We need a left myoelectric hand with a powered wrist, on a table stand, for prosthetists to show at clinics and fairs. People who have lost a hand should be able to try it there with two skin electrodes (0 to 4.5 V). Each finger moves on its own. The thumb swings sideways and bends, and the wrist bends and turns round without an end stop. Make it adult size: palm no wider than 90 mm, no more than 205 mm from cuff to middle fingertip. On its stand it stays under 350 mm tall with a foot under 160 mm across, and weighs 1160 g in all.

It should carry 1.5 kg in the palm at any wrist angle. With the power off it must stay put: 6 N m at a finger's knuckle, 3 N m at each thumb axis, 10 N m at the wrist's bend. Nobody may stay caught in a grip when the battery is dead. Knuckles close by at least 70 degrees, and the wrist bends 50 back and 80 forward. Running free I want 80 deg/s at the digits, 50 at the bend and 140 at the turn. The pack gives 7.4 V and 10 A at most; keep the motors to 52 W at rated load. Use is indoors and dry, with a lot of handling.

The hand must lift off the stand and fit our forearm socket, so give the stand the same seat: 60 mm bore, 63.5 deep, four radial M3 screws at 90 degrees, 6.5 below the rim, and a five-pole 4.5 mm coaxial plug on the axis, its pin ending 44 below the rim. We'll build about 100 a year. We're a small precision workshop: no mould tools for this, and one fitter builds each hand with hand tools. A clinic should be able to send back one broken finger, not the whole hand.

---

**1. What the wrist has to carry**

The load sits 84 mm beyond the bending axis. With the palm level, 1.5 kg x 9.81 x 0.084 m = 1.24 N m. I estimate the hand beyond that axis at 0.55 kg, centred 90 mm out, which adds 0.49 N m. The bend therefore needs about 1.7 N m. On a level forearm with the hand bent sideways, the turning axis sees nearly the same, about 1.65 N m. On the stand it sees none.

**2. Finger motors in the palm**

A motor inside each finger would leave the palm free. But the motor that gives the torque is 10 x 44 mm with its gearhead, and the little finger's first segment is only 36 mm long. So each motor hangs in the palm below its knuckle. The fingers stand at 19 mm pitch. A knuckle with its plates, washers and screw heads is 17 mm wide, which leaves 2 mm between neighbours and keeps the palm at 80 mm.

**3. Digits that hold without current**

Spur or bevel gears would need six brakes. A single-start worm needs none: module 0.5 on a 6 mm pitch diameter gives a lead angle of 4.8 degrees, which locks from a tooth friction of about 0.08. The plain thrust faces add to that.

- Speed: 360 rpm / 24 = 15 rpm, or 90 deg/s.
- Torque: 0.1 N m x 24 x about 0.25, after tooth, thrust and journal friction, gives 0.6 N m. I rate it at 0.55.
- Holding: 6 N m / 6.02 mm puts 1 kN on the teeth. The wheel is therefore 42CrMo4, with an estimated 670 MPa at the root against 900. The worm is stainless 420.

One drive serves all six digit axes. The wheel is milled to a sector, and its notch meets a boss in the case about a degree beyond the range. Teeth, stops and motor count stay in step because a 4.5 mm square shaft joins wheel and finger.

**4. One drive, two finger joints**

A stiff finger doesn't wrap round things, and there is no room for a second motor. A crossed link from the knuckle housing to the fingertip's lug curls the tip as the knuckle closes. The price is load. On the open index finger the drive feels a tip force at 89 mm plus 1.5 x 43 mm, so 6 N m is reached at 39 N.

The link is 1.5 mm spring steel 301. Bent fully back, 40 N x 46 mm / 3.0 mm pulls it with 610 N. Two plates of the same strip carry the first segment, and the white cover is only a skin.

**5. A thumb that can be freed by hand**

The thumb is long enough to hold its own motor. Its worm walks round a wheel that a steel clevis holds still. A second drive, lying across the heel of the palm, swings the clevis.

The thumb's shaft is square with two 4.4 mm necks. Undoing one end screw by five turns lets the shaft shift 1.75 mm. Only 1.3 mm of square sits in each arm, so both ends come free and the thumb folds away. It goes back only at the angle at which it left.

**6. Two wrist motors side by side**

Two 57 mm motors in line would take 114 mm of a socket 63.5 mm deep. Instead they stand side by side in a turning cup, each 12 mm off the axis, with 1 mm between them and 0.5 mm to the cup's wall.

- The turn: a 17-tooth pinion runs in a fixed 57-tooth ring gear. 0.65 N m x 57/17 = 2.2 N m, rated 2.0. A gearhead of 150:1 would be rated at 1.6 and miss the 1.65 of a level forearm, so this one has 188:1. Running free it gives 90 rpm x 17/57 = 27 rpm, or 160 deg/s. Its driver's limit of 1.5 A keeps the turn to 2.7 N m. The motor's back-lock holds 1.2 x 57/17 = 4 N m, so the ring gear sits in a tolerance ring that slips first, at 3 N m.
- Bearings: a 6709 at the rim and a 6800 at the bottom, 53.5 mm apart. 10 N m puts 187 N on each.
- Supply: the coaxial socket turns on the plug, so rotation is endless and the hand pulls off with no loose plug.

**7. Holding 10 N m at the bend**

A 28-tooth bronze wheel runs on a worm of 5.1 degrees. Plain thrust faces would take about 30% of the motor's torque, so this worm runs between ball thrust bearings. Then it can't be trusted to lock. With no friction at all, 10 N m turns it back with 889 N x 4.5 mm x tan 5.1 = 0.36 N m. A roller back-lock of 1.2 N m on the gearmotor holds that. Driving, 0.28 N m x 28 x 0.41 x 0.9 = 2.9 N m; I rate it at 2.3.

**8. Current and cables**

Six digits at 0.7 A, 1.2 A for the turn and 1.5 A for the bend make 6.9 A, or 51 W. The drivers' limits add up to 9.5 A, under the 10 A fuse. Four leads pass close by the bending axis in loops. A rubber comb grips them on the hand's side, and another grips three of them on the wrist's. The electrodes have their own return, so motor current doesn't shift their signal.

**9. How each family is made**

- Shells, covers and tips: printed PA12, which needs no mould and allows inner bosses and lips. Shells are painted; tips get a sprayed rubber skin.
- Palm frame, bracket and wrist housings: aluminium 6061 from bar, with the rotor cup's two bearing seats turned in one chucking.
- Knuckle and thumb cases: 7075, because 1 mm of wall is left beside the thrust nut's thread.
- Plates and links: laser-cut strip. Only the plates are bent, at 6 mm radius.
- Worm and hub bushes, bearing caps and thrust nuts: turned phosphor bronze.
- Worms and square shafts: stainless 420, with ground journals and flats. Wheels are hobbed, the ring gear broached.
- Stand: disc and cone turned from PA6, joined by three screws. Three pockets are milled into the disc from below.
- Bought: gearmotors, ball bearings, tolerance ring, coaxial plug and socket, knit sleeve, connectors and screws.

**10. Building and mending it**

1. Fit bushes, wheel and worm to each case. Choose the shim for 0.02 mm end play, tighten the nut, then screw in the motor.
2. Add link, first segment, lug and tip, so that each finger is a finished module.
3. Screw the swing drive and frame to the bracket, and the fingers and board to the frame. Close the front shells round the thumb and plug in the digits.
4. Build the wrist, and lay the sleeve ring on it loose, as it can't pass the hand later.
5. Join hand and wrist with the 6 mm square shaft, plug in the wrist, close the back, and fit the sleeve.
6. Set the wrist on the coaxial plug and tighten the four radial screws.

A broken finger comes out once the sleeve's hem is turned down and the back shell is off: two screws and one plug.

**11. Check against the brief**

| Target | Verdict |
|---|---|
| Palm 90, length 205 mm | Met: 80 and about 185 |
| Height 350, foot 160 mm | Met: 311 and 140 |
| 1160 g | Missed: about 1.25 kg by estimate, though the pockets in the stand's disc save 85 g. The cone can still be hollowed from below, but it weighs only 106 g in all; where the other 90 g can be saved, and the weight of the table clamp named below as well, has to be worked out |
| 1.5 kg in the palm | Bend met: 1.7 of 2.3 N m, or 1.9 if the load's centre stands 40 mm off the palm. Turn met: a level forearm needs 1.65 of 2.0 N m, or about 1.8 with the load 40 mm off the palm (the bend's 1.9, less 0.08 for the 4 mm between the two axes). The fingers' grip on the load is to be tested |
| 6 N m at a knuckle | To be tested; the sector's teeth yield first |
| 3 N m at thumb axes | To be tested: the teeth see half a knuckle's load, but the clevis and the thumb's short squares carry it too |
| 10 N m at the bend | To be tested: the back-lock has 3.4 times reserve, but the bronze teeth see an estimated 200 MPa shared, 390 if one takes it all. The program names no grade of bronze: one that yields above that has to be chosen, or the teeth made wider. The palm frame's narrow foot is to be tested too |
| Nobody caught | Missed for the fingers: only the thumb frees, with a key. The controller therefore opens the hand before the pack is flat. Each finger must still get a hand release that holds 6 N m; room for it at 19 mm pitch has to be worked out |
| Ranges | Met: knuckle 78 forward; wrist 60 back, 90 forward; endless turn |
| Free speeds | Met: 90, 60 and 160 deg/s |
| 52 W, 10 A | Power met: 51 W. Current not shown: 9.5 A at the motors' limits and up to 0.15 A for the board leave 0.35 A, less than the drivers' tolerance can use up. Lower limits, or a common one in the controller, have to be worked out |
| Two electrodes | To be tested: they have a plug and lead of their own |
| No mould tools | Met: the plastic shells are printed |
| Socket | Depth, screws and plug met: 63.5 deep, screws 6.5 and pin 44 below the rim. The fit isn't shown: the wrist housing is drawn at 60 mm, without play in your 60 mm bore, and the stand's neck is bored to 60.2 mm to take it. The housing must be turned smaller, by your socket's tolerance, and the neck then bored to 60 |
| One finger replaceable | Met |
| A lot of handling | To be tested: teeth, cable loops and rubber skins have no proven life yet, and I need from you the number of grips to expect |
| 100 a year, one fitter, hand tools | Open: the hours for each hand, and how bearings and bushes are pressed in by hand, must be settled |

Weak spots I accept:

- The pinch is light: at the driver's limit of 1 A a digit gives about 0.6 x 1 / 0.7 = 0.86 N m, or 6 N at an open fingertip, whose effective arm is 0.153 m with the link's share. Even the program's 1.1 N m peak would give only 7 N.
- Bent fully back, 40 N on a tip asks 6.8 N m of the drive.
- The link's slit is open, and the sleeve is the wrist's main dust guard.

One I don't accept: the loose stand tips at full forward bend with roughly 0.8 kg hung 120 mm beyond the bending axis, and with about 0.7 kg once it is another 90 g lighter; clamp it for load demonstrations. Visitors will load it unasked, so a table clamp must be fixed to the disc, and its weight counts too. A rigid one would reach below the foot, and the stand could then stand nowhere but at a table's edge. The clamp must therefore fold up, and how it does so has to be worked out.

The model below still lacks the finger releases, the table clamp, the last 90 g of savings, a grade for the wrist wheel's bronze, the wrist housing's play in your socket and a current limit that surely stays within 10 A. I can't release it for use by visitors until the first two are in and the tests above are passed. The weight endangers nobody, but the hand falls short of your brief with it.

design.py (build123d, millimetres) builds the pieces and their assembly, and ends with product, the parts list, where each made piece names the folder of its shop programs. Its other words: bodies: what moves as one, the first standing still; joins: how the copies of a body hold; joints: a tree, each at 0 in the pose drawn; loops: pins that close a linkage; couples: gears, screws, belts and cables; cables: drawn only; order: each copy with the way it comes from, and how far; show: about six seconds of the product at work; slings: cloth or cord fast to two bodies; yearly: how many are made in a year; spec: the ratings, loads, sizes and flows of such a product; drives: what moves each axis; tools: tool points with their payload; tolerances: datums, sizes and fits that matter, by piece. Part 1 of 4:

FILE: design.py
"""Left myoelectric hand with six digit drives and a two-axis powered wrist, on its display stand."""

import functools
import math
from dataclasses import dataclass, replace

from build123d import *


M1_6, M2, M2_5, M3, M4 = 1.6, 2, 2.5, 3, 4
PITCH = {M1_6: 0.35, M2: 0.4, M2_5: 0.45, M3: 0.5, M4: 0.7}  # ISO metric coarse
PRESS, SLIP, RUNNING = 0.02, 0.04, 0.03  # on the diameter: interference of bearings and bushes, play of spigots, and of journals
SMALL_HOLE, FRAME_HOLE = 2.7, 3.2  # close clearance for M2.5 and M3
HUB_PRESS, CAP_PRESS = 0.03, 0.04  # likewise: the thin hub bush's bore then closes by 0.02, the solid cap's by 0.01
BUSH_PLAY = 0.05  # of a journal in a loose bush; RUNNING is left of it once that is pressed in
RELEASE_THREAD, SHORT_THREAD, FOOT_THREAD, WRIST_SHAFT_THREAD = 4.9, 5.4, 5.8, 9.5

# ---------------------------------------------------------------- stand
DISC_D, DISC_H = 140, 16
DISC_FLOOR, DISC_BORE = 2.5, 10  # the floor under the wrist, and the seat of the coaxial plug
CONE_D, CONE_TOP, NECK_D, NECK_TOP, NECK_BLEND = 94, 51, 67, 66, 25
SOCKET_D = 60
SPIGOT_D, SPIGOT_H = 68, 2  # centres the cone on the disc
STAND_SCREW_R, STAND_SCREW_SEAT, STAND_HOLE, STAND_COUNTERBORE, STAND_PILOT_D, STAND_PILOT_L = 39, 8, 4, 8, 2.7, 10
STAND_SCREW_ANGLES = (30, 150, 270)
NECK_SCREW_Z, NECK_HOLE = 59.5, 3.4
NECK_SCREW_ANGLES = (58, 148, 238, 328)
SPARE_HOLE_D, SPARE_HOLE_Z, SPARE_HOLE_ANGLES = 2, 57.5, (188, 197, 283)
LEAD_ANGLE, LEAD_Z, LEAD_D, LEAD_HOLE = 108, 7.5, 4.5, 9.5  # the hole passes the supply plug
PLUG_AT, PLUG_ANGLE, PLUG_D, PLUG_L = (-84, 138), 148, 9, 44  # it holds the lead's fuse
POCKET_R, POCKET_W, POCKET_DEPTH, POCKET_ANGLES = 56, 20, 13, ((12, 88), (128, 245), (295, 348))  # under the disc; they leave it solid at the lead, and at the front for a clamp

# ---------------------------------------------------------------- wrist rotation
HOUSING_Z, HOUSING_D, HOUSING_BORE, HOUSING_FLARE = 10, 51, 48, (52, 55)
COLLAR_D, COLLAR_TOP = 65, 69
MAIN_BEARING, MAIN_SHOULDERS = (45, 55, 6), (47.4, 52)  # 6709
SMALL_BEARING, BEARING_SHOULDER, WHEEL_SHOULDER = (10, 19, 5), 17, 12.4  # 6800
FLOOR_T, FLOOR_BOSS_D, STUB_SHOULDER_Z = 2, 23, HOUSING_Z + SMALL_BEARING[2]
FLOOR_TOP = STUB_SHOULDER_Z + 1  # a lip over the lower bearing takes the pull on the hand
SPUR_MODULE, PINION_TEETH, RING_TEETH, RING_D, RING_W, PINION_W, SPUR_BACKLASH, TOOTH_LEAD_IN = 0.6, 17, 57, 40, 5, 4.5, 0.06, 0.5
RING_SEAT_D, RING_TOP = 42, FLOOR_TOP + RING_W  # a tolerance ring between gear and seat slips at 3 N m
MOTOR_ORBIT, ROTATION_MOTOR_L = SPUR_MODULE * (RING_TEETH - PINION_TEETH) / 2, 57
CUP_Z, CUP_FLOOR, CUP_BORE, CUP_D, CUP_FLANGE, CUP_TOP, CUP_DRILL_PAST = RING_TOP + 0.4, 32, 41, 43.5, 53, 77, 1.6
CUP_WELL_Z, CUP_WELL_R, MOTOR_SEAT_D, MOTOR_THREAD, MOTOR_CORE = 24, 8.2, 15, 4.2, 5.4
LEAD_WINDOW_W, LEAD_WINDOW_ANGLE = 5, 210  # in the cup's floor, from the bending motor's axis to this angle on its orbit
PINION_Z, PINION_BUSH = FLOOR_TOP + 0.3, (6, 8, 6)  # ISO 3547
STUB_D, STUB_BORE, STUB_END, CLIP_GROOVE, CLIP_T = 12, 5.2, 7.5, 8, 1  # DIN 6799 8
CLIP_Z = HOUSING_Z - CLIP_T - 0.05
COAX_PIN_D, COAX_PIN_TOP, COAX_FOOT_D, COAX_FOOT_TOP = 4.5, 22, 16, 7
COAX_SOCKET_D, COAX_SOCKET_Z, COAX_SOCKET_L = 7, 11, 15
TABLE_D, TABLE_Z, TABLE_TOP, TABLE_HOLE, MOTOR_HOLE = 66, 69.5, 80, 3.4, 16.8
TABLE_TOP_D, TABLE_LIP_D, TABLE_REGISTER_Z, REGISTER_PLAY, SKIRT_BORE = 56, 68.6, 74, 0.15, 62
TABLE_SCREW_R, TABLE_SCREW_ANGLES = 23.5, (20, 142, 218, 340)  # uneven, so that the turntable goes on one way only
TABLE_SLOT, MOTOR_NECK = (-16, 1, 6, 18), 6  # the cable slot's x, y, width and length: it passes the leads' plugs
TABLE_LEADS = {"wrist bend": -4.5, "supply": 1, "electrodes": 6.5}  # where each lies in the slot
FOOT_SCREWS = ((0, 1.5), (-6.5, 15), (6.5, 15))
BLACK_RING_D, BLACK_RING_Z, BLACK_RING_H = 71, 70.5, 6


@dataclass(frozen=True)
class Drive:
    """A worm drive. The wheel turns about x, on a square shaft; the worm stands along z at y = -centres, with its motor below it."""

    module: float
    teeth: int
    shift: float
    face: float
    throat: float  # width of the band in which the flanks wrap the worm
    worm_d: float
    centres: float
    hub_d: float  # bore of the wheel's two bearings
    hub_play: float
    hub_half: float
    square: float
    square_play: float
    washer: tuple  # at each end of the shaft, ISO 7089: bore, outside and thickness
    thread: tuple  # from and to, along the worm
    collar: tuple  # likewise: it takes the thrust toward the nut
    shoulder: float  # takes the thrust toward the bush
    thrust: float  # height of the ball bearing at each of these two, if it has them
    tip_d: float
    journal_d: float
    journal_end: float
    bush: tuple  # flange diameter, flange thickness, seat diameter, length
    nut: tuple  # thread diameter and pitch
    nose_d: float
    nut_z: tuple  # start of the thread, mouth of the case, end of the bearing
    nut_relief: float  # width of the groove between its thread and its flange
    nut_slot: float  # width of the slot for the driver
    motor: tuple  # diameter, length, height of its face
    motor_nose: tuple  # thread diameter, pitch, length
    tang: tuple  # diameter, across flats, length

    @property
    def helix(self):
        return math.degrees(math.asin(self.module / self.worm_d))

    @property
    def lead(self):
        return round(math.pi * self.module / math.cos(math.radians(self.helix)), 3)

    @property
    def pitch_r(self):
        return self.module * self.teeth / math.cos(math.radians(self.helix)) / 2

    @property
    def wheel_r(self):
        return self.pitch_r + self.module * (1 + self.shift)

    @property
    def bore(self):
        return self.nut[0] - self.nut[1]

    @property
    def bush_z(self):
        return self.shoulder + self.thrust

    @property
    def bush_seat(self):
        return self.bush_z + self.bush[1]

    @property
    def nut_top(self):
        return self.collar[0] - self.thrust - END_PLAY

    @property
    def nut_seat(self):
        return self.nut_z[1] - SHIM_T

    @property
    def relief_r(self):
        return self.nut[0] / 2 - 0.7 * self.nut[1]

    @property
    def slot_depth(self):
        return 0.8 * self.nut_slot


# Meshes, thrust faces and journals are packed with waterproof molybdenum disulphide grease.
# Each thrust nut is tightened with its flange on the case, to 1 N m (the wrist's to 3), over a shim that is chosen to leave the worm END_PLAY.
# Its motor is then screwed in with 0.4 N m (1.2), three times the most that it turns back with.
# Each wheel drives its link through a square, so its teeth, its stops and the motor's count stay in step with the joint.
END_PLAY, SHIM_T, BACKLASH, PRESSURE_ANGLE, SQUARE_CORNER, TAKE_UP = 0.02, 0.2, 0.02, 20, 0.4, 0.2
DIGIT = Drive(module=0.5, teeth=24, shift=0.55, face=5, throat=3, worm_d=6, centres=9.3, hub_d=8, hub_play=BUSH_PLAY, hub_half=5.1, square=4.5, square_play=0.02, washer=(2.7, 6, 0.5),
              thread=(-2, 2.5), collar=(-4.4, -3.6), shoulder=2.5, thrust=0, tip_d=2.5, journal_d=4, journal_end=-10.1, bush=(5.4, 0.6, 4, 2.7),
              nut=(8, 0.75), nose_d=6, nut_z=(-6.8, -11.5, -8.5), nut_relief=1.3, nut_slot=1,
              motor=(10, 44, -13), motor_nose=(5.5, 0.5, 2.5), tang=(2, 1.2, 3))
WRIST = Drive(module=0.8, teeth=28, shift=0.05, face=7, throat=3.6, worm_d=9, centres=15.8, hub_d=10, hub_play=0, hub_half=15, square=6, square_play=SLIP, washer=(4.3, 9, 0.8),
              thread=(-3.35, 5), collar=(-7, -6), shoulder=6, thrust=4, tip_d=5, journal_d=5, journal_end=-17.1, bush=(9, 0.5, 7, 3),
              nut=(12, 1), nose_d=9.5, nut_z=(-11.8, -18.3, -14.2), nut_relief=1.6, nut_slot=1.5,
              motor=(16, 57, -20.5), motor_nose=(9, 0.75, 3), tang=(3, 2, 4.5))
THUMB_DRIVE = replace(DIGIT, square_play=RUNNING)  # its shaft slides, for the release
LOCK_L, LOCK_Z, LOCK_KEY = 2, -5.6, 0.9
THRUST_BEARING_D, THRUST_WASHER_T = 10, 1.2  # F5-10M

# ---------------------------------------------------------------- wrist bending
BEND_Y, BEND_Z = WRIST.centres - MOTOR_ORBIT, 106
GEARBOX_W, GEARBOX_R, GEARBOX_FRONT, GEARBOX_TOP, GEARBOX_CAVITY = 22, 17.5, -23, 13, 25
BEND_RANGE, STOP_BEYOND, STOP_REACH, STOP_T, STOP_X = (-60, 90), 1, ((4, 16), (7, 16)), 7, 18.5  # two lugs meet a cheek of the bracket one degree beyond the range
SCALLOP_TOP = CUP_FLOOR + ROTATION_MOTOR_L + 1
PEDESTAL_Y = (-6.8, 15)
BEARING_X = 4.5
GEARBOX_CAP_T, GEARBOX_SCREW_R, GEARBOX_SCREW_ANGLES = 2, 15, (0, 110, 250)
BRACKET_Z, BRACKET_T, BRACKET_W, BRACKET_Y, BRACKET_CORNER = 131, 4.5, 57, (-13.5, 34), 18
BRACKET_TOP = BRACKET_Z + BRACKET_T
CHEEK_T, CHEEK_R = 4, 8
UPSTAND_W, UPSTAND_T, UPSTAND_H = 20, 6, 7
CABLE_SLOT, CLEVIS_WAY = (1.6, 28.2, 5.2, 37.6), 6.5  # the slot's x, y, width and length
COMB_T, COMB_SQUEEZE = 4, 0.15  # a rubber comb is larger than its slot, and its gaps narrower than the leads, by this share

# ---------------------------------------------------------------- fingers
FINGER_PITCH = 19
FINGERS = {  # knuckle axis x, y, z and the length of the first segment
    "index": (-1.5 * FINGER_PITCH, 21, 214, 46),
    "middle": (-0.5 * FINGER_PITCH, 24.5, 216, 52),
    "ring": (0.5 * FINGER_PITCH, 24.5, 213, 46),
    "little": (1.5 * FINGER_PITCH, 23.5, 212, 36),
}
KNUCKLE_RANGE = (-8, 78)
CASE_W, CASE_FRONT, CAVITY_D = 10, -14.3, 14.4
CAP_D, CAP_T, CAP_BOSS, HUB_BUSH_D = 16, 1.2, 9.4, 9.5
KNUCKLE_R, KNUCKLE_TOP, KNUCKLE_BROW, KNUCKLE_EDGE = 11, 12, 7.5, 3
RIM_BEVEL, RIM_ARC = 1, (-50, 78)  # the bright bevel on both rims of the knuckle's back, and the angles between which it runs
TAIL_Y, TAIL_END, TAIL_SCREWS = (-3.9, 3), -24, (-14.5, -20.5)
LINK_SLIT = 2
SLIT_FLOOR = ((-15, 3.4), (-11.3, 5.4), (-7, 5.4), (3, 2.4), (12, -0.5))
SECTOR_TEETH, SECTOR_RIM, SECTOR_PLAY = (-2, 6), 11.2, 0.1  # first and last tooth, the plain rim beyond them, and its play round the anchor's boss
ANCHOR, TIP_PIN = (5, 5), (-5, 4)  # the link's pins, from the knuckle axis and from the middle hinge
LINK_PIN_D, LINK_EYE_D, EYE_R, LINK_T, LINK_W = 2, 2.03, 2.1, 1.5, 2.8
ANCHOR_PIN_L, LINK_BEND_R = 8, 6
LINK_HEEL, LINK_KNEE, LINK_HOOK = (5.7, 10), (5, 21.5), (-4.8, -4)
KNEE_R, TAPER_ENDS = 2.1, (1.3, 1)  # the link tapers from its knee to these radii at heel and hook
PLATE_T, PLATE_R, PLATE_END_R, JOG_Z, JOG_START, JOG_ANGLE, JOG_R = 1.5, 6, 3.5, 17, 16.4, 15, 6
HINGE_PIN_D, LUG_W, LUG_R = 4, 6, 3.8
LUG_GAP = LUG_W / 2 + 0.1
TANG_LEAN, TANG_L, TANG_W, LUG_SLIT_FLOOR = 18, 17, 5.5, -1.1
AXIS_SCREW_HOLES, NOTCH_R, NOTCH_TOP, NOTCH_CORNER, HINGE_R, COVER_R = (6.3, 5.2), 16.2, 17.2, 2.4, 5.3, 9.5
PALM_SLOT = ((LUG_W + 0.8, 8), (4, 10.5), (2.2, 15))  # width and length of each step below the middle hinge
TIP_BASE, COVER_PLAY, GLUE_GAP = 5.8, 0.25, 0.2
COVER_BACK_WAY = ((-5.2, 10), (10, 10), (10, 25), (6.3, 25), (4, 33))  # the link's way through the cover
# Skins are rows: place along the link, x from and to, y from and to, fullness.
TIP_ROWS = ((2, -6.2, 6.2, -6, 6.4, 3), (7, -6.3, 6.3, -7.8, 5.6, 3), (13, -6.2, 6.2, -10.5, 3.8, 2.7), (21, -6.2, 6.2, -13, 0, 2.5), (27, -6.4, 6.4, -16.3, -3.6, 2.5),
            (32, -6.7, 6.7, -18.8, -7.6, 2.4), (37, -6.4, 6.4, -19.5, -11.2, 2.3), (40.5, -4.9, 4.9, -19.2, -13.3, 2.1), (42.5, -2.8, 2.8, -18.2, -15, 2), (43.2, -0.8, 0.8, -17.1, -16.1, 2))
LITTLE_TIP_ROWS = ((2, -5.9, 5.9, -6, 6.4, 3), (7, -5.9, 5.9, -7.6, 5.6, 3), (13, -5.7, 5.7, -9.8, 3.5, 2.7), (19, -5.4, 5.4, -11.6, 0.3, 2.5), (24, -5.2, 5.2, -14, -3.2, 2.4),
                   (29, -5, 5, -15.5, -7, 2.3), (32.5, -3.9, 3.9, -15.4, -9.6, 2.1), (34.5, -2.2, 2.2, -14.4, -11.4, 2), (35.1, -0.7, 0.7, -13.4, -12.4, 2))

# ---------------------------------------------------------------- thumb
SWING_AT, SWING_SKEW = (-18, -14, 152), 12  # the swing drive lies across the heel of the palm
THUMB_OFFSET, THUMB_Z = 4.5, 177.5
THUMB_SWING, THUMB_LEAN = 59, 51
SWING_RANGE, THUMB_RANGE = (-18, 56), (-58, 2)
SHANK_TURN = 15  # the clevis's square stands turned, so that the swing stays on its sector's teeth
SWING_TURN = THUMB_SWING + SWING_SKEW - SHANK_TURN
THUMB_TRAVEL, SWING_TRAVEL = [THUMB_LEAN + end for end in THUMB_RANGE], [SWING_TURN - end for end in SWING_RANGE[::-1]]  # of each sector in its case
RELEASE_NECK_D, RELEASE_NECK_W, RELEASE_WASHER = 4.4, 2, (1.7, 6, 0.5)
CASE_R, THUMB_CASE_TOP = 9.5, 6.2
SWING_FOOT_Y, SWING_FOOT_Z, SWING_SCREWS = (-22, CASE_FRONT), (DIGIT.nut_z[1], 6.5), ((-18.2, 2.5), (-18.2, -7.7))
SWING_COUNTERBORE = 6
CLEVIS_BASE, CLEVIS_R, CLEVIS_ARM_R, CLEVIS_ROOT = 3, 5, 4.6, 2.6
CLEVIS_WASHER = (2.7, 12, 1)  # it reaches under the swing case, and takes a pull on the thumb
THUMB_SCREW_Z, THUMB_SCREW_SEAT, EAR_R = 10.3, 8, 2.8
TONGUE_T, TONGUE_Y, TONGUE_END, TONGUE_LEAD_IN = 1.6, (-5, 2.5), 7.3, 0.4  # the thumb's tip reaches down to the shells' screws
DRUM_AT, DRUM_R, DRUM_W, DRUM_EDGE = (2, 2.5), 14, 20, 7
THUMB_SEAM, THUMB_NECK, THUMB_GAP, NECK_WALL, THUMB_WALL = 24.5, 10, 0.3, 1.3, 1.9
THUMB_SCREW_HOLE, THUMB_COUNTERBORE, THUMB_KEY_HOLE = 2.3, 4.1, 3.3
HEAD_ROOM_D, HEAD_ROOM_X, THUMB_LEAD_W, THUMB_LEAD_H = 6.4, 8.8, 4.6, 1.2
SPINE_Y, SPINE_END, SPINE_CORNER = (TAIL_Y[0], 0.6), 36, 1  # the gear case's spine carries the thumb's tip
SPINE_PLAY, SPINE_SEAT_Y, SPINE_SEAT_Z, SPINE_SEAT_LIP = 0.1, -6.5, 15, 1.7  # the tip's seat on it
MOTOR_ROOM_D, MOTOR_ROOM_Y = 11.6, -9.6  # in the tip
THUMB_LEAD_Y = SPINE_Y[1] + THUMB_LEAD_H / 2
THUMB_ROWS = ((-7.8, -6, 6, -11.5, -2, 3), (-7, -8.3, 8.3, -13.6, 0, 3), (-4, -9.6, 9.6, -15.4, 2, 3.2), (3, -10.4, 10.4, -16.3, 4, 3.2), (12, -10.8, 10.8, -16.7, 5.2, 2.9),
              (THUMB_SEAM, -10.8, 10.8, -17, 5.5, 2.6))
THUMB_TIP_ROWS = ((THUMB_SEAM + 0.3, -10.8, 10.8, -17, 5.5, 2.6), (39, -10.4, 10.4, -16.8, 3.7, 2.6), (54, -10.2, 10.2, -16.7, 2.2, 2.6), (63, -10.2, 10.2, -16, 1.7, 2.6),
                  (69, -10, 10, -14.7, 1, 2.5), (73.5, -8.8, 8.8, -12.9, -2.4, 2.4), (76.8, -6.2, 6.2, -11.3, -5.8, 2.2), (78.3, -2, 2, -9.6, -8.2, 2))

# ---------------------------------------------------------------- palm
WALL, SEAM_GAP, LAP, LIP_TOP, LIP_DEPTH, REBATE_DEPTH = 2, 0.3, 2, 197, 1.1, 0.9
CUFF = (-32, 32, -17, 37.5, 2.6)
# The last column is the thumb mound: how far the front stands out there, or is dished.
PALM_ROWS = ((125, *CUFF, 0), (133, *CUFF, 0), (139, *CUFF, 0), (142, -34, 35, -17.2, 37.6, 2.6, 5), (147, -36.5, 39, -17, 37.8, 2.7, 9.6), (153, -38, 41, -16.5, 38, 2.7, 11),
             (159, -38.6, 41.5, -14.5, 38.2, 2.8, 12.2), (164.5, -39, 41.3, -11.3, 38.4, 2.9, 10.5), (169.5, -39, 41, -8.2, 38.6, 3, 0), (175, -39.2, 40.5, -6, 38.8, 3.2, -4.2),
             (185, -39.4, 40, -3.8, 39, 3.7, -3.8), (195, -39.5, 39.5, -1, 38.6, 4.4, -1), (202, -39.5, 39.5, 1, 38, 5, 0), (205, -39, 39, 2.2, 37.2, 5, 0),
             (207, -37.2, 37.2, 4, 35.4, 5, 0), (211, -33, 33, 8.2, 31.2, 5, 0))
MOUND_X, MOUND_W, MOUND_SEAM_X, MOUND_SEAM_Z, MOUND_SEAM_R = -20, 16, -2, 168.5, 8
DECK_Z, DECK_FALL, CROWN, CROWN_W = 206, 0.02, 2.8, 11
SEAM_AT, SEAM_LEAN = (2, 138), 8.5
CUFF_END, CUFF_TILT = 128.7, 5
TAB_W, TAB_T, TAB_RISE, TAB_CORNER, LEDGE_T = 9.6, 1.4, 2.5, 1.5, 4.5
WELL_R, WELL_Z, SCOOP_AT, SCOOP_R, SCOOP_BACK = 9, (157.6, 171), (-21.3, -16.8, 177.5), 18.1, -5.4
WELL_PROFILE = ((0, WELL_Z[0]), (WELL_R, WELL_Z[0]), (WELL_R, 165.5), (11.3, 169.5), (12.2, 172), (12.6, 176), (0, 176))
SCREEN_X, SCREEN_Y, SCREEN_NOTCH = (-26.8, -4), (-2.8, 0.3), (-11.3, -5.5, 161.5)
PALM_SCREW_Z, PALM_SCREW_SEAT, PALM_BOSS_D, PALM_HOLE, PALM_COUNTERBORE = 186, 0.5, 7.8, 3.3, 5.9
SHELL_BOSS_D, SHELL_HOLE, SHELL_COUNTERBORE, BACK_SCREW_GRIP = 7.4, 2.9, 5, 3
CUFF_SCREW_X, CUFF_SCREW_SEAT = 9, -15
SIDE_SCREW_Y, SIDE_SCREW_SEAT = 10, 30.2  # the back shell's two lower screws lie under the sleeve's hem, away from the plugs
BACK_SCREW_Z, BACK_BOSS_D = 193, 6.6
LAMP_AT, LAMP_HOLE, LAMP_BOSS_D, LAMP_FLANGE_ROOM = (-32.2, 14.5, 147.5), 3.3, 7, 4.3  # the inner end of its seat
BUTTON_Z, BUTTON_D, BUTTON_FACE, BUTTON_SEAT, DISH_D = 172, 9, 39.5, 35.5, 16
BUTTON_HOLE, BUTTON_WEB, BUTTON_FLANGE, BUTTON_PLUNGER = 9.8, (14, 0.4), (17, 0.8), (3, 2.7)  # diameters, and depths under the seat
FRAME_Y, WEB_T, FRAME_W, PAD_T, BAR_Z, BAR_W = 21, 3, 50, 3.5, 183.5, 69
FRAME_WINDOW, FRAME_CORNER, FRAME_COUNTERBORE, POST_D = (20, 28), 2.6, 4.8, 5.6
LEDGE_BACK, DECK_SLOT = 9.5, 37.1
FRAME_SCREWS = ((-5, 139.5), (5, 139.5))
BOARD_W, BOARD_H, BOARD_T, BOARD_CORNER, BOARD_Y, BOARD_Z = 50, 39, 1.2, 1, 26, 163
BOARD_HOLES = ((-15, -8.5), (15, -8.5), (-15, 15.5), (15, 15.5))
MOUTH_X, MOUTH_Y, PLUG_HEAD = BOARD_W / 2 - 0.8, BOARD_H / 2 - 0.8, 2
MOTOR_SOCKET, WRIST_SOCKET, SIGNAL_SOCKET = (8, 4.25, 2.9), (10, 4.25, 2.9), (5, 4.25, 2.9)  # JST SH, 6, 8 and 3 ways
LAMP_SOCKET, SUPPLY_SOCKET = (3.8, 2.7, 1.75), (12, 7.6, 2)  # JST SUR, 2 ways; Molex Pico-Lock, 4 ways
SOCKETS = {  # the middle of each mouth on the board, and the way that it looks
    "index": (MOUTH_X, -5.8, 0), "middle": (MOUTH_X, 14.2, 0), "ring": (-MOUTH_X, 3, 180), "little": (-MOUTH_X, -7.5, 180), "thumb": (MOUTH_X, 4.2, 0),
    "thumb swing": (-MOUTH_X, 13.5, 180), "wrist rotation": (-18.4, -MOUTH_Y, 270), "wrist bend": (14.6, -MOUTH_Y, 270), "supply": (-5.3, -MOUTH_Y, 270), "lamp": (MOUTH_X, -13.6, 0),
    "electrodes": (5.2, -MOUTH_Y, 270),
}
DIGIT_LEAD, WRIST_LEAD, SUPPLY_LEAD, SIGNAL_LEAD, LAMP_LEAD = 0.7, 1.8, 4, 1.8, 0.4  # diameters (a digit's lead is a ribbon 4.2 wide)
LEAD_BEND = 3.1  # radius of a bend, in diameters
LEAD_DROP = 6  # the bending motor's lead turns back so far under it
CROSSING = {"wrist rotation": (WRIST_LEAD, WRIST_SOCKET), "wrist bend": (WRIST_LEAD, WRIST_SOCKET),  # the leads that cross the wrist, and their sockets
            "supply": (SUPPLY_LEAD, SUPPLY_SOCKET), "electrodes": (SIGNAL_LEAD, SIGNAL_SOCKET)}

# ---------------------------------------------------------------- sleeve
KNIT_T, RIB_PITCH, RIB_H, SLEEVE_TOP, SLEEVE_TILT = 0.9, 2.6, 0.22, 136, 7
RIBS_Z, LOWER_HEM_TOP, HEM_W, HEM_T = 79, 82, 10, 1.6  # the ribs begin above the plain lower hem, and end under the doubled upper one
SLEEVE_ROWS = ((BLACK_RING_Z + 0.5, -33, 33, -33, 33, 2), (77, -33, 33, -33, 33, 2), (80, -33.2, 33.2, -33.2, 33.2, 2), (86, -30.5, 31.5, -32, 31.5, 2), (93, -27.3, 29.5, -30, 28, 2.1), (100, -26.5, 28, -27, 25, 2.2),
               (107, -27.2, 27.2, -23.2, 25.5, 2.5), (113, -27.5, 27.5, -20.8, 32, 2.6), (120, -29.5, 30.5, -19.5, 36.5, 2.6), (126, -32, 32.2, -17.8, 37.8, 2.6), (131, *CUFF), (140, *CUFF))
STUD_AT, STUD_ANGLE, STUD_D = (-14.5, 21.3, 101), 122, 9


# ================================================================ helpers
def polar(r, angle):
    return r * math.cos(math.radians(angle)), r * math.sin(math.radians(angle))


def facing(at, way):
    """The place of a round part whose z axis points that way."""
    return Plane(origin=at, z_dir=way).location


def side_plane(x):
    """A sketch plane across the hinge axes: its own x and y are the part's y and z."""
    return Plane.YZ.offset(x)


def front_plane(y):
    """A sketch plane at that y: its own x and y are the part's x and z, and it looks toward -y."""
    return Plane.XZ.offset(-y)


def chamfered(corners):
    """A closed outline; a corner with a third number is chamfered by so much."""
    points = []
    for before, corner, after in zip(corners[-1:] + corners[:-1], corners, corners[1:] + corners[:1]):
        if len(corner) == 2:
            points.append(corner)
            continue
        for other in (before, after):
            share = corner[2] / math.dist(corner[:2], other[:2])
            points.append(tuple(a + (b - a) * share for a, b in zip(corner[:2], other[:2])))
    return points


def outline(points, mode=Mode.ADD):
    """A polygon in the sketch, whichever way round its points run."""
    turn = sum(a[0] * b[1] - a[1] * b[0] for a, b in zip(points, [*points[1:], points[0]]))
    return Polygon(*(points if turn > 0 else points[::-1]), align=None, mode=mode)


def turned(profile):
    """The solid of a half section of (radius, z)."""
    with BuildPart() as part:
        with BuildSketch(Plane.XZ):
            outline(chamfered(list(profile)))
        revolve(axis=Axis.Z)
    return part.part


def rod(at, way, d, length):
    """A cylinder from a point along a direction: a hole or a boss."""
    return Solid.make_cylinder(d / 2, length, Plane(origin=at, z_dir=way))


def drilled(at, way, d, depth):
    """A blind hole with the 140 degree point of its drill."""
    return facing(at, way) * turned([(0, 0), (d / 2, 0), (d / 2, depth), (0, depth + d / 2 * math.tan(math.radians(20)))])


def tapped(at, way, d, depth, past=3):
    """A blind thread, with its core hole drilled so many pitches deeper."""
    core, deep = (d - PITCH[d]) / 2, depth + past * PITCH[d]
    return facing(at, way) * turned([(0, 0), (d / 2, 0), (d / 2, depth), (core, depth), (core, deep), (0, deep + core * math.tan(math.radians(20)))])


def block(x, y, z):
    """A box between two values on each axis."""
    return Solid.make_box(abs(x[1] - x[0]), abs(y[1] - y[0]), abs(z[1] - z[0]), Plane((min(x), min(y), min(z))))


def corner_at(shape, *points):
    """The vertices of a sketch that lie nearest to the points."""
    return [min(shape.vertices(), key=lambda v: math.dist((v.X, v.Y), p)) for p in points]


def tangent(a, r, b, s):
    """Ends of the line that touches two circles, on the right of the way from the first to the second."""
    angle = math.degrees(math.atan2(b[1] - a[1], b[0] - a[0]) - math.acos((r - s) / math.dist(a, b)))
    return [tuple(c + v for c, v in zip(centre, polar(radius, angle))) for centre, radius in ((a, r), (b, s))]


def gear_flanks(module, teeth, helix=0, thin=BACKLASH, tip=1, root=1.25, shift=0):
    """Radius and half angle of a tooth at root, start of the involute, its middle and tip."""
    lean = math.cos(math.radians(helix))
    pitch, pressure = module * teeth / lean / 2, math.atan(math.tan(math.radians(PRESSURE_ANGLE)) / lean)
    base, low, high = pitch * math.cos(pressure), pitch - (root - shift) * module, pitch + (tip + shift) * module
    thin -= 2 * shift * module * math.tan(pressure)

    def half(r):
        roll = math.acos(min(base / r, 1))
        return math.degrees(math.pi / 2 / teeth - thin / 2 / pitch + math.tan(pressure) - pressure - math.tan(roll) + roll)

    start = max(base, low + 0.1 * module)
    return [(r, half(r)) for r in (low, start, (start + high) / 2, high)]


def gear_sketch(teeth, flanks):
    """Involute teeth, the first on +x."""
    with BuildSketch() as sketch:
        with BuildLine():
            for k in range(teeth):
                middle = 360 * k / teeth
                up, down = ([polar(r, middle + way * half) for r, half in flanks] for way in (-1, 1))
                Line(up[0], up[1])
                ThreePointArc(*up[1:])
                ThreePointArc(up[3], polar(flanks[3][0], middle), down[3])
                ThreePointArc(*down[:0:-1])
                Line(down[1], down[0])
                ThreePointArc(down[0], polar(flanks[0][0], middle + 180 / teeth), polar(flanks[0][0], middle + 360 / teeth - flanks[0][1]))
        make_face()
    return sketch.sketch


def comb_sketch(slot, leads):
    """Rubber that fills a cable slot and grips its leads, each in a gap that opens to one side; a lead is x, y and diameter."""
    width, length = slot[2:]
    with BuildSketch() as comb:
        SlotOverall(length + COMB_SQUEEZE * width, (1 + COMB_SQUEEZE) * width)
        for x, y, d in leads:
            SlotCenterPoint((x, y + width), (x, y), (1 - COMB_SQUEEZE) * d, mode=Mode.SUBTRACT)
    return comb.sketch


def eased(rows):
    """Rows on curves that pass through the given ones and never overshoot: gives the row at any share of their run."""
    steps = [math.hypot(b[0] - a[0], max(abs(v - u) for u, v in zip(a[1:], b[1:]))) for a, b in zip(rows, rows[1:])]
    rates = [[(v - u) / h for u, v in zip(a, b)] for a, b, h in zip(rows, rows[1:], steps)]
    slopes = [rates[0], *([2 * p * q / (p + q) if p * q > 0 else 0 for p, q in zip(a, b)] for a, b in zip(rates, rates[1:])), rates[-1]]

    def row(share):
        s, k = share * sum(steps), 0
        while k < len(steps) - 1 and s > steps[k]:
            s, k = s - steps[k], k + 1
        t, h = s / steps[k], steps[k]
        return [(1 + 2 * t) * (1 - t) ** 2 * a + t * (1 - t) ** 2 * h * p + t * t * (3 - 2 * t) * b + t * t * (t - 1) * h * q
                for a, b, p, q in zip(rows[k], rows[k + 1], slopes[k], slopes[k + 1])]

    return row


def even(rows, count):
    return [eased(rows)(k / (count - 1)) for k in range(count)]


def row_at(rows, z):
    """The eased row at that place along the link."""
    row, low, high = eased(rows), 0, 1
    for _ in range(30):
        low, high = ((low + high) / 2, high) if row((low + high) / 2)[0] < z else (low, (low + high) / 2)
    return [z, *row(low)[1:]]


def ring(row, count=24, grow=0):
    """Points round one section: a superellipse, with the thumb mound on its front if the row has one."""
    z, x0, x1, y0, y1, fullness, *mound = row
    points = []
    for k in range(count):
        u, v = polar(1, 75 + 360 * k / count)
        reach = (abs(u) ** fullness + abs(v) ** fullness) ** (-1 / fullness)
        x, y = (x0 + x1) / 2 + ((x1 - x0) / 2 + grow) * u * reach, (y0 + y1) / 2 + ((y1 - y0) / 2 + grow) * v * reach
        if mound and v < 0:
            front = min(-v * reach / 0.8, 1)
            y -= mound[0] * math.exp(-(((x - MOUND_X) / MOUND_W) ** 4)) * front * front * (3 - 2 * front)
        points.append(Vector(x, y, z))
    return points


def skin(rings, ruled=False):
    """One smooth solid through rings of points."""
    return Solid.make_loft([Wire(Edge.make_spline(r, periodic=True, parameters=list(range(len(r) + 1)))) for r in rings], ruled)


def limb(rows, count=20, grow=0):
    return skin([ring(row, grow=grow) for row in even(rows, count)])


# ================================================================ stand
DISC_PROFILE = [(DISC_BORE / 2, 0), (DISC_D / 2, 0, 0.5), (DISC_D / 2, DISC_H, 0.5), (SPIGOT_D / 2, DISC_H, 0.5),
                (SPIGOT_D / 2, DISC_H - SPIGOT_H - 0.5), (SOCKET_D / 2, DISC_H - SPIGOT_H - 0.5, 0.5), (SOCKET_D / 2, DISC_FLOOR), (DISC_BORE / 2, DISC_FLOOR)]
CONE_PROFILE = [(SOCKET_D / 2 + 0.1, DISC_H - SPIGOT_H, 0.5), (SPIGOT_D / 2 - 0.1, DISC_H - SPIGOT_H, 0.5), (SPIGOT_D / 2 - 0.1, DISC_H), (CONE_D / 2, DISC_H), (CONE_D / 2, DISC_H + 0.5),
                (NECK_D / 2, CONE_TOP), (NECK_D / 2, NECK_TOP, 0.3), (SOCKET_D / 2 + 0.1, NECK_TOP, 0.5)]


def disc_pockets_sketch():
    with BuildSketch() as pockets:
        for first, last in POCKET_ANGLES:
            SlotArc(Edge.make_circle(POCKET_R, start_angle=first, end_angle=last), POCKET_W)
    return pockets.sketch


def make_stand_disc():
    pockets = disc_pockets_sketch()
    with BuildPart() as disc:
        add(turned(DISC_PROFILE))
        with Locations(Plane.XY.rotated((180, 0, 0))), Locations([polar(STAND_SCREW_R, -a) for a in STAND_SCREW_ANGLES]):
            CounterBoreHole(STAND_HOLE / 2, STAND_COUNTERBORE / 2, STAND_SCREW_SEAT)
        add(rod((0, 0, LEAD_Z), (*polar(1, LEAD_ANGLE), 0), LEAD_HOLE, DISC_D), mode=Mode.SUBTRACT)
        extrude(pockets, amount=POCKET_DEPTH, dir=(0, 0, 1), mode=Mode.SUBTRACT)
    return disc.part


def make_stand_cone():
    with BuildPart() as cone:
        with BuildSketch(Plane.XZ) as section:
            outline(chamfered(CONE_PROFILE))
            fillet(corner_at(section, (NECK_D / 2, CONE_TOP)), NECK_BLEND)
        revolve(axis=Axis.Z)
        add([drilled((*polar(STAND_SCREW_R, a), DISC_H), (0, 0, 1), STAND_PILOT_D, STAND_PILOT_L) for a in STAND_SCREW_ANGLES], mode=Mode.SUBTRACT)
        add([rod((0, 0, NECK_SCREW_Z), (*polar(1, a), 0), NECK_HOLE, NECK_D) for a in NECK_SCREW_ANGLES], mode=Mode.SUBTRACT)
        add([rod((0, 0, SPARE_HOLE_Z), (*polar(1, a), 0), SPARE_HOLE_D, NECK_D) for a in SPARE_HOLE_ANGLES], mode=Mode.SUBTRACT)
    return cone.part


# ================================================================ wrist rotation
MAIN_BEARING_Z = COLLAR_TOP - MAIN_BEARING[2]
MAIN_JOURNAL, MAIN_SEAT, MAIN_RELIEF_Z = MAIN_BEARING[0] + PRESS, MAIN_BEARING[1] + PRESS / 2, MAIN_BEARING_Z - 0.6
SMALL_BEARING_SEAT, LOWER_SEAT, RING_WALL_D = SMALL_BEARING[1] - PRESS, SMALL_BEARING[1] - PRESS / 2, RING_SEAT_D + 2 * FLOOR_T
HOUSING_PROFILE = [(LOWER_SEAT / 2, HOUSING_Z, 0.3), (FLOOR_BOSS_D / 2, HOUSING_Z, 0.5), (FLOOR_BOSS_D / 2, FLOOR_TOP - FLOOR_T), (RING_WALL_D / 2, FLOOR_TOP - FLOOR_T, 0.5),
                   (RING_WALL_D / 2, RING_TOP - FLOOR_T), (HOUSING_D / 2, RING_TOP - FLOOR_T, 0.5), (HOUSING_D / 2, HOUSING_FLARE[0]), (SOCKET_D / 2, HOUSING_FLARE[1]), (SOCKET_D / 2, NECK_TOP),
                   (COLLAR_D / 2, NECK_TOP, 0.3), (COLLAR_D / 2, COLLAR_TOP, 0.3), (MAIN_SEAT / 2, COLLAR_TOP, 0.5), (MAIN_SEAT / 2, MAIN_BEARING_Z), (MAIN_SHOULDERS[1] / 2, MAIN_BEARING_Z),
                   (MAIN_SHOULDERS[1] / 2, MAIN_RELIEF_Z), (HOUSING_BORE / 2, MAIN_RELIEF_Z), (HOUSING_BORE / 2, RING_TOP), (RING_SEAT_D / 2, RING_TOP, 0.5), (RING_SEAT_D / 2, FLOOR_TOP),
                   (BEARING_SHOULDER / 2, FLOOR_TOP), (BEARING_SHOULDER / 2, STUB_SHOULDER_Z), (LOWER_SEAT / 2, STUB_SHOULDER_Z)]
RING_FLANKS = gear_flanks(SPUR_MODULE, RING_TEETH, thin=-SPUR_BACKLASH, tip=1.25, root=0.75)
RING_PILOT = round(2 * RING_FLANKS[0][0] - 0.2, 1)
RING_PROFILE = [(RING_PILOT / 2, 0), (RING_D / 2, 0, 0.6), (RING_D / 2, RING_W, 0.3), (RING_PILOT / 2, RING_W, TOOTH_LEAD_IN)]
PINION_R, PINION_L = SPUR_MODULE * (PINION_TEETH / 2 + 1), CUP_FLOOR - WRIST.motor_nose[2] - 0.4 - PINION_Z
PINION_JOURNAL = PINION_BUSH[0] - RUNNING
PINION_POCKET = (WRIST.tang[0] + 1.3, WRIST.tang[1] + 0.05, WRIST.tang[2] + 0.2)  # takes the flats of the motor's shaft, and no side load
FLANGE_Z = COLLAR_TOP + 0.4
CUP_PROFILE = [(STUB_BORE / 2, STUB_END, 0.5), (SMALL_BEARING[0] / 2, STUB_END, 0.4), (SMALL_BEARING[0] / 2, STUB_SHOULDER_Z), (STUB_D / 2, STUB_SHOULDER_Z), (STUB_D / 2, CUP_Z), (CUP_D / 2, CUP_Z, 0.5),
               (CUP_D / 2, MAIN_BEARING_Z - 2), (MAIN_JOURNAL / 2, MAIN_BEARING_Z - 0.5), (MAIN_JOURNAL / 2, COLLAR_TOP), (MAIN_SHOULDERS[0] / 2, COLLAR_TOP), (MAIN_SHOULDERS[0] / 2, FLANGE_Z),
               ((CUP_FLANGE - REGISTER_PLAY) / 2, FLANGE_Z, 0.3), ((CUP_FLANGE - REGISTER_PLAY) / 2, CUP_TOP, 0.6), (CUP_BORE / 2, CUP_TOP, 0.3), (CUP_BORE / 2, CUP_FLOOR), (STUB_BORE / 2, CUP_FLOOR)]
TABLE_PROFILE = [(0, CUP_TOP), (CUP_FLANGE / 2, CUP_TOP), (CUP_FLANGE / 2, TABLE_REGISTER_Z, 0.5), (SKIRT_BORE / 2, TABLE_REGISTER_Z), (SKIRT_BORE / 2, TABLE_Z, 0.3), (TABLE_LIP_D / 2, TABLE_Z, 0.3),
                 (TABLE_LIP_D / 2, BLACK_RING_Z), (TABLE_D / 2, BLACK_RING_Z), (TABLE_D / 2, BLACK_RING_Z + BLACK_RING_H), (TABLE_TOP_D / 2, TABLE_TOP), (0, TABLE_TOP)]
BLACK_RING_BORE = TABLE_D + 2 * KNIT_T - 0.3  # squeezes the hem of the sleeve
BLACK_RING_PROFILE = [(BLACK_RING_BORE / 2, 0, 0.3), (BLACK_RING_D / 2, 0, 0.4), (BLACK_RING_D / 2, BLACK_RING_H, 0.4), (BLACK_RING_BORE / 2, BLACK_RING_H, 0.3)]


def make_wrist_housing():
    with BuildPart() as housing:
        add(turned(HOUSING_PROFILE))
        add([rod((0, 0, NECK_SCREW_Z), (*polar(1, a), 0), M3, SOCKET_D) for a in NECK_SCREW_ANGLES], mode=Mode.SUBTRACT)
    return housing.part


def make_ring_gear():
    teeth = gear_sketch(RING_TEETH, RING_FLANKS)
    with BuildPart() as gear:
        add(turned(RING_PROFILE))
        extrude(teeth, amount=RING_W, mode=Mode.SUBTRACT)
    return gear.part


def pinion_profile(stock=0):
    """The pinion before its teeth are cut; stock is left on the journal for grinding."""
    journal = PINION_JOURNAL / 2 + stock
    return [(0, 0), (PINION_R, 0, TOOTH_LEAD_IN), (PINION_R, PINION_W), (journal, PINION_W), (journal, PINION_L, 0.3), (0, PINION_L)]


def pinion_pocket():
    with BuildSketch() as pocket:
        SlotOverall(*PINION_POCKET[:2], rotation=90)
    return pocket.sketch


def make_rotation_pinion():
    """It runs in a bush of its own, and is shut in between the cup and the housing's floor."""
    teeth, pocket = gear_sketch(PINION_TEETH, gear_flanks(SPUR_MODULE, PINION_TEETH, thin=SPUR_BACKLASH)), Pos(0, 0, PINION_L) * pinion_pocket()
    with BuildPart() as pinion:
        extrude(teeth, amount=PINION_L)
        add(turned([(r + 0.01 * (r == PINION_R), *rest) for r, *rest in pinion_profile()]), mode=Mode.INTERSECT)
        extrude(pocket, amount=-PINION_POCKET[2], mode=Mode.SUBTRACT)
    return pinion.part


def cup_well_sketch():
    """The cup's floor is thick only round the pinion's bush; the rest is sunk for the bending motor and its lead."""
    with BuildSketch() as well:
        Circle(CUP_BORE / 2 - 0.2 - CUP_WELL_R)
        with Locations((MOTOR_ORBIT, 0)):
            Circle(MOTOR_SEAT_D / 2 + CUP_WELL_R, mode=Mode.SUBTRACT)
        offset(amount=CUP_WELL_R)
    return well.sketch


LEAD_WINDOW_ENDS = (0, -MOTOR_ORBIT), polar(MOTOR_ORBIT, LEAD_WINDOW_ANGLE)


def lead_window_sketch():
    """The bending motor's lead turns back in this window, which keeps it away from the ring gear's teeth."""
    first, last = (Vector(end) for end in LEAD_WINDOW_ENDS)
    with BuildSketch() as window:
        SlotCenterPoint((first + last) / 2, last, LEAD_WINDOW_W)
    return window.sketch


def make_rotor_cup():
    well, seat, (nose, pitch, _) = Pos(0, 0, CUP_WELL_Z) * cup_well_sketch(), (MOTOR_ORBIT, 0, CUP_FLOOR), WRIST.motor_nose
    window = Pos(0, 0, CUP_Z) * lead_window_sketch()
    with BuildPart() as cup:
        add(turned(CUP_PROFILE))
        with BuildSketch(Plane.XY.offset(CLIP_Z)):
            Circle(SMALL_BEARING[0])
            Circle(CLIP_GROOVE / 2, mode=Mode.SUBTRACT)
        extrude(amount=CLIP_T + 0.05, mode=Mode.SUBTRACT)
        extrude(well, amount=CUP_FLOOR - CUP_WELL_Z, mode=Mode.SUBTRACT)
        extrude(window, amount=CUP_WELL_Z - CUP_Z, mode=Mode.SUBTRACT)
        add(rod((0, 0, COAX_SOCKET_Z), (0, 0, 1), COAX_SOCKET_D, COAX_SOCKET_L), mode=Mode.SUBTRACT)
        add([rod(seat, (0, 0, -1), d, deep) for d, deep in ((nose, MOTOR_THREAD), (nose - pitch, MOTOR_CORE), (PINION_BUSH[1], CUP_FLOOR - CUP_Z))], mode=Mode.SUBTRACT)
        add([tapped((*polar(TABLE_SCREW_R, a), CUP_TOP), (0, 0, -1), M3, FOOT_THREAD, CUP_DRILL_PAST) for a in TABLE_SCREW_ANGLES], mode=Mode.SUBTRACT)
    return cup.part


def table_ways_sketch():
    """Ways for the two motors, and the cable slot."""
    motors = ((0, -MOTOR_ORBIT), (MOTOR_ORBIT, 0))
    with BuildSketch() as ways:
        with Locations(*motors):
            Circle(MOTOR_HOLE / 2)
        SlotCenterPoint((MOTOR_ORBIT / 2, -MOTOR_ORBIT / 2), motors[1], MOTOR_NECK)
        with Locations(TABLE_SLOT[:2]):
            SlotOverall(TABLE_SLOT[3], TABLE_SLOT[2], rotation=90)
    return ways.sketch


def make_turntable():
    ways = Pos(0, 0, CUP_TOP) * table_ways_sketch()
    with BuildPart() as table:
        add(turned(TABLE_PROFILE))
        extrude(ways, amount=TABLE_TOP - CUP_TOP, mode=Mode.SUBTRACT)
        with Locations([(*at, TABLE_TOP) for at in (*FOOT_SCREWS, *(polar(TABLE_SCREW_R, a) for a in TABLE_SCREW_ANGLES))]):
            Hole(TABLE_HOLE / 2, TABLE_TOP - CUP_TOP)
    return table.part


def table_comb_sketch():
    return comb_sketch(TABLE_SLOT, [(y - TABLE_SLOT[1], 0, CROSSING[name][0]) for name, y in TABLE_LEADS.items()])


def make_turntable_comb():
    plan = table_comb_sketch()
    with BuildPart() as comb:
        extrude(plan, amount=COMB_T)
    return comb.part


def make_sleeve_ring():
    return turned(BLACK_RING_PROFILE)


# ================================================================ worm drives: one size for the digits, one for the wrist
def worm_profile(d, stock=0):
    """The worm before its thread is cut; stock is left on the journals for grinding."""
    tip, root, (low, high) = d.worm_d / 2 + d.module, d.worm_d / 2 - 1.25 * d.module, d.thread
    journal, end, top = (d.journal_d - RUNNING) / 2 + stock, (d.tip_d - BUSH_PLAY) / 2 + stock, d.bush_z + d.bush[3] - 0.1
    neck = [(root - 0.1, z) for z in sorted({high, d.shoulder})]
    return [(0, d.journal_end), (journal, d.journal_end, 0.3), (journal, d.collar[0]), (d.nose_d / 2, d.collar[0], 0.15), (d.nose_d / 2, d.collar[1]), (root - 0.1, d.collar[1]), (root - 0.1, low),
            (tip, low), (tip, high - d.module), *neck, (end, d.shoulder), (end, top, 0.3), (0, top)]


def worm_groove(d):
    """Width of the thread's groove at its root, and the root's radius."""
    depth = 1.25 * d.module
    return d.lead / 2 + BACKLASH - 2 * depth * math.tan(math.radians(PRESSURE_ANGLE)), d.worm_d / 2 - depth


def worm_slot(d):
    """Width and floor of the slot that takes the motor's tang."""
    return d.tang[1] + 0.05, d.motor[2] + d.motor_nose[2] + d.tang[2] + 0.3

def worm(d):
    width, root = worm_groove(d)
    rise, run_out = 2.25 * d.module + 0.1, (d.thread[0] + d.collar[1]) / 2
    flare = rise * math.tan(math.radians(PRESSURE_ANGLE))
    with BuildPart() as groove:
        with BuildLine() as path:
            Helix(d.lead, d.lead, root)
        with BuildSketch(Plane.XZ):
            outline([(root, -width / 2), (root + rise, -width / 2 - flare), (root + rise, width / 2 + flare), (root, width / 2)])
        sweep(path=path.line, is_frenet=True)
    blank = turned(worm_profile(d)).rotate(Axis.Z, 90)
    with BuildPart() as part:
        add(blank)
        for turn in range(math.floor(d.thread[0] / d.lead) - 1, math.ceil(d.thread[1] / d.lead) + 1):
            add(Pos(0, 0, turn * d.lead) * groove.part, mode=Mode.SUBTRACT)
        split(bisect_by=Plane.XY.offset(run_out))
        add(split(blank, bisect_by=Plane.XY.offset(run_out), keep=Keep.BOTTOM, mode=Mode.PRIVATE))
        slot, floor = worm_slot(d)
        add(block((-slot / 2, slot / 2), (-d.journal_d, d.journal_d), (d.journal_end, floor)), mode=Mode.SUBTRACT)
    return part.part


def wheel_profile(d, rim):
    """The wheel's blank out to a radius, with a journal on each side. The wrist's has shoulders for its ball bearings."""
    half, hub = d.face / 2, (d.hub_d - d.hub_play) / 2
    root = [(WHEEL_SHOULDER / 2, half), (WHEEL_SHOULDER / 2, BEARING_X), (hub, BEARING_X)] if d is WRIST else [(hub, half)]
    side = [(rim, half), *root, (hub, d.hub_half, 0.3), (0, d.hub_half)]
    return [(r, -z, *edge) for r, z, *edge in side[::-1]] + side


def wheel(d):
    """Teeth at the worm's lead angle. A hob of the worm's size hollows their flanks, so that they bear along a line."""
    # The hollow is 0.12 deep at most and the tips stay straight
    half, band = d.face / 2, d.throat / 2

    def section(z):
        wrap = min(abs(z), band) ** 2 / (d.worm_d + 2 * d.module) * math.tan(math.radians(PRESSURE_ANGLE))
        twist = math.degrees(z * math.tan(math.radians(d.helix)) / d.pitch_r)
        return Pos(0, 0, z) * Rot(0, 0, twist) * gear_sketch(d.teeth, gear_flanks(d.module, d.teeth, d.helix, BACKLASH - 2 * wrap, shift=d.shift))

    spans = [[section(z) for z in span] for span in ((-half, -band), (-band, 0, band), (band, half))]
    with BuildPart() as part:
        for span in spans:
            loft(span, ruled=len(span) == 2)
        add(turned(wheel_profile(d, d.pitch_r - 2 * d.module)))
        Box(d.square, d.square, 2 * d.hub_half, mode=Mode.SUBTRACT)
    return part.part


def bush_profile(d):
    flange, thick, seat, length = d.bush
    return [(d.tip_d / 2, 0, 0.2), (flange / 2, 0), (flange / 2, thick), ((seat + PRESS) / 2, thick), ((seat + PRESS) / 2, length, 0.3), (d.tip_d / 2, length)]


def nut_profile(d):
    """The thrust nut: the worm's lower bearing, and the seat of its motor. Its flange, as wide as the motor, seats on the case."""
    (start, _, bearing), (flange, _, face), run_out = d.nut_z, d.motor, d.nut_seat + d.nut_relief
    major, relief, core = d.nut[0] / 2, d.relief_r, (d.motor_nose[0] - d.motor_nose[1]) / 2
    return [(core, face), (flange / 2, face), (flange / 2, d.nut_seat), (relief, d.nut_seat), (relief, run_out), (major, run_out),
            (major, start - d.nut[1] * 0.7), (relief, start), (d.nose_d / 2, start),
            (d.nose_d / 2, d.nut_top, 0.2), (d.journal_d / 2, d.nut_top, 0.2), (d.journal_d / 2, bearing), (core, bearing - (core - d.journal_d / 2) * math.tan(math.radians(20)))]


def thrust_nut(d):
    """A straight driver turns it by the slot across its end, before the motor is screwed in."""
    face, slot = d.motor[2], d.nut_slot
    with BuildPart() as nut:
        add(turned(nut_profile(d)))
        add(rod((0, 0, face), (0, 0, 1), d.motor_nose[0], d.motor_nose[2] + 2 * d.motor_nose[1]), mode=Mode.SUBTRACT)
        add(block((-slot / 2, slot / 2), (-d.nut[0], d.nut[0]), (face, face + d.slot_depth)), mode=Mode.SUBTRACT)
    return nut.part


def nut_shim(d):
    return tube(d.nut[0], d.motor[0], d.nut_seat, d.nut_z[1])


def shaft_profile(d, length):
    corner = d.square / math.sqrt(2) - 0.1
    return [(0, -length / 2), (corner, -length / 2, 0.5), (corner, length / 2, 0.5), (0, length / 2)]


def square_bar(d):
    """Across the flats of the bar that a shaft is ground from."""
    return math.ceil(10 * round(d.square - d.square_play + SLIP, 2)) / 10


def square_shaft(d, length, thread, depth):
    """Square bar, ground on its flats and tapped for a screw in each end; the corners are led in."""
    bar, flats = square_bar(d), d.square - d.square_play
    with BuildPart() as shaft:
        with BuildSketch():
            RectangleRounded(bar, bar, SQUARE_CORNER)
            Rectangle(flats, flats, mode=Mode.INTERSECT)
        extrude(amount=length / 2, both=True)
        add(turned(shaft_profile(d, length)), mode=Mode.INTERSECT)
        Hole((thread - PITCH[thread]) / 2)
        add([rod((0, 0, way * length / 2), (0, 0, -way), thread, depth) for way in (-1, 1)], mode=Mode.SUBTRACT)
    return shaft.part


KNUCKLE_STACK, WRIST_STACK = 2 * (DIGIT.hub_half + PLATE_T), 2 * (WRIST.hub_half + CHEEK_T)  # each shaft is shorter than what its screws clamp
CAVITY_FLOOR = DIGIT.face / 2 + 0.1
CAP_L = CASE_W / 2 - CAVITY_FLOOR
CAP_PROFILE = [(DIGIT.hub_d / 2, 0), ((CAP_D + CAP_PRESS) / 2, 0), ((CAP_D + CAP_PRESS) / 2, CAP_T, 0.3), (CAP_BOSS / 2, CAP_T), (CAP_BOSS / 2, CAP_L), (DIGIT.hub_d / 2, CAP_L, 0.2)]
HUB_BUSH_PROFILE = [(DIGIT.hub_d / 2, 0), ((HUB_BUSH_D + HUB_PRESS) / 2, 0), ((HUB_BUSH_D + HUB_PRESS) / 2, CAP_L, 0.3), (DIGIT.hub_d / 2, CAP_L, 0.2)]


def make_digit_worm():
    return worm(DIGIT)


def make_wrist_worm():
    return worm(WRIST)


def make_wrist_worm_wheel():
    return wheel(WRIST)


def sector_cut():
    """What is milled off a digit's wheel: the idle teeth, and a notch for the boss in its case. The notch's solid ends are the joint's stops."""
    first, last = ((k + way / 2) * 360 / DIGIT.teeth for k, way in zip(SECTOR_TEETH, (-1, 1)))
    anchor = 180 - math.degrees(math.atan2(ANCHOR[1], ANCHOR[0]))
    with BuildLine() as sweep_of_boss:
        CenterArc((0, 0), math.hypot(*ANCHOR), anchor + KNUCKLE_RANGE[0], KNUCKLE_RANGE[1] - KNUCKLE_RANGE[0])
    with BuildSketch() as cut:
        outline([(0, 0), *(polar(2 * DIGIT.wheel_r, last + (first + 360 - last) * k / 4) for k in range(5))])
        Circle(SECTOR_RIM / 2, mode=Mode.SUBTRACT)
        fillet(corner_at(cut, polar(SECTOR_RIM / 2, first), polar(SECTOR_RIM / 2, last)), 1.1)
        SlotArc(sweep_of_boss.edge(), 2 * (EYE_R + 0.1 + SECTOR_PLAY))
    return cut.sketch


def make_knuckle_worm_wheel():
    """The sector of all six digit drives. Its teeth take every knock, so it is cut from quenched and tempered bar (yield 900 MPa).
    They slide on the harder worm at only 0.1 m/s, phosphated and greased."""
    cut = sector_cut()
    with BuildPart() as sector:
        add(wheel(DIGIT))
        extrude(cut, amount=DIGIT.face, both=True, mode=Mode.SUBTRACT)
    return sector.part


def make_worm_bush():
    return turned(bush_profile(DIGIT))


def make_wrist_worm_bush():
    return turned(bush_profile(WRIST))


def make_thrust_nut():
    return thrust_nut(DIGIT)


def make_wrist_thrust_nut():
    return thrust_nut(WRIST)


def make_knuckle_shaft():
    return square_shaft(DIGIT, KNUCKLE_STACK - 2 * TAKE_UP, M2_5, SHORT_THREAD)


RELEASE_NECKS = [(-DIGIT.hub_half, RELEASE_NECK_W - DIGIT.hub_half), (DIGIT.hub_half - RELEASE_NECK_W, DIGIT.hub_half)]


def make_thumb_shaft():
    """The release without current: either screw is undone by five turns and pushed in. The end squares leave the clevis and the thumb folds away.
    They enter it again only at the angle at which they left."""
    necks = [tube(RELEASE_NECK_D, 2 * DIGIT.square, *between) for between in RELEASE_NECKS]
    with BuildPart() as shaft:
        add(square_shaft(THUMB_DRIVE, KNUCKLE_STACK - 2 * TAKE_UP, M1_6, RELEASE_THREAD))
        add(necks, mode=Mode.SUBTRACT)
    return shaft.part


def make_wrist_shaft():
    return square_shaft(WRIST, WRIST_STACK - 2 * TAKE_UP, M4, WRIST_SHAFT_THREAD)


def make_bearing_cap():
    return turned(CAP_PROFILE)


def make_hub_bush():
    return turned(HUB_BUSH_PROFILE)


def nut_thread_end(d):
    return d.nut_z[0] + 1.5 * d.nut[1]


def worm_bore(d):
    """Thread for the nut, room for the worm, and the seat of the upper bush, which runs through."""
    bottom = d.nut_z[1]
    return Pos(0, -d.centres) * turned([(0, bottom), (d.nut[0] / 2, bottom), (d.nut[0] / 2, nut_thread_end(d)), (d.bore / 2, nut_thread_end(d)), (d.bore / 2, d.bush_seat),
                                        (d.bush[2] / 2, d.bush_seat), (d.bush[2] / 2, 20), (0, 20)])
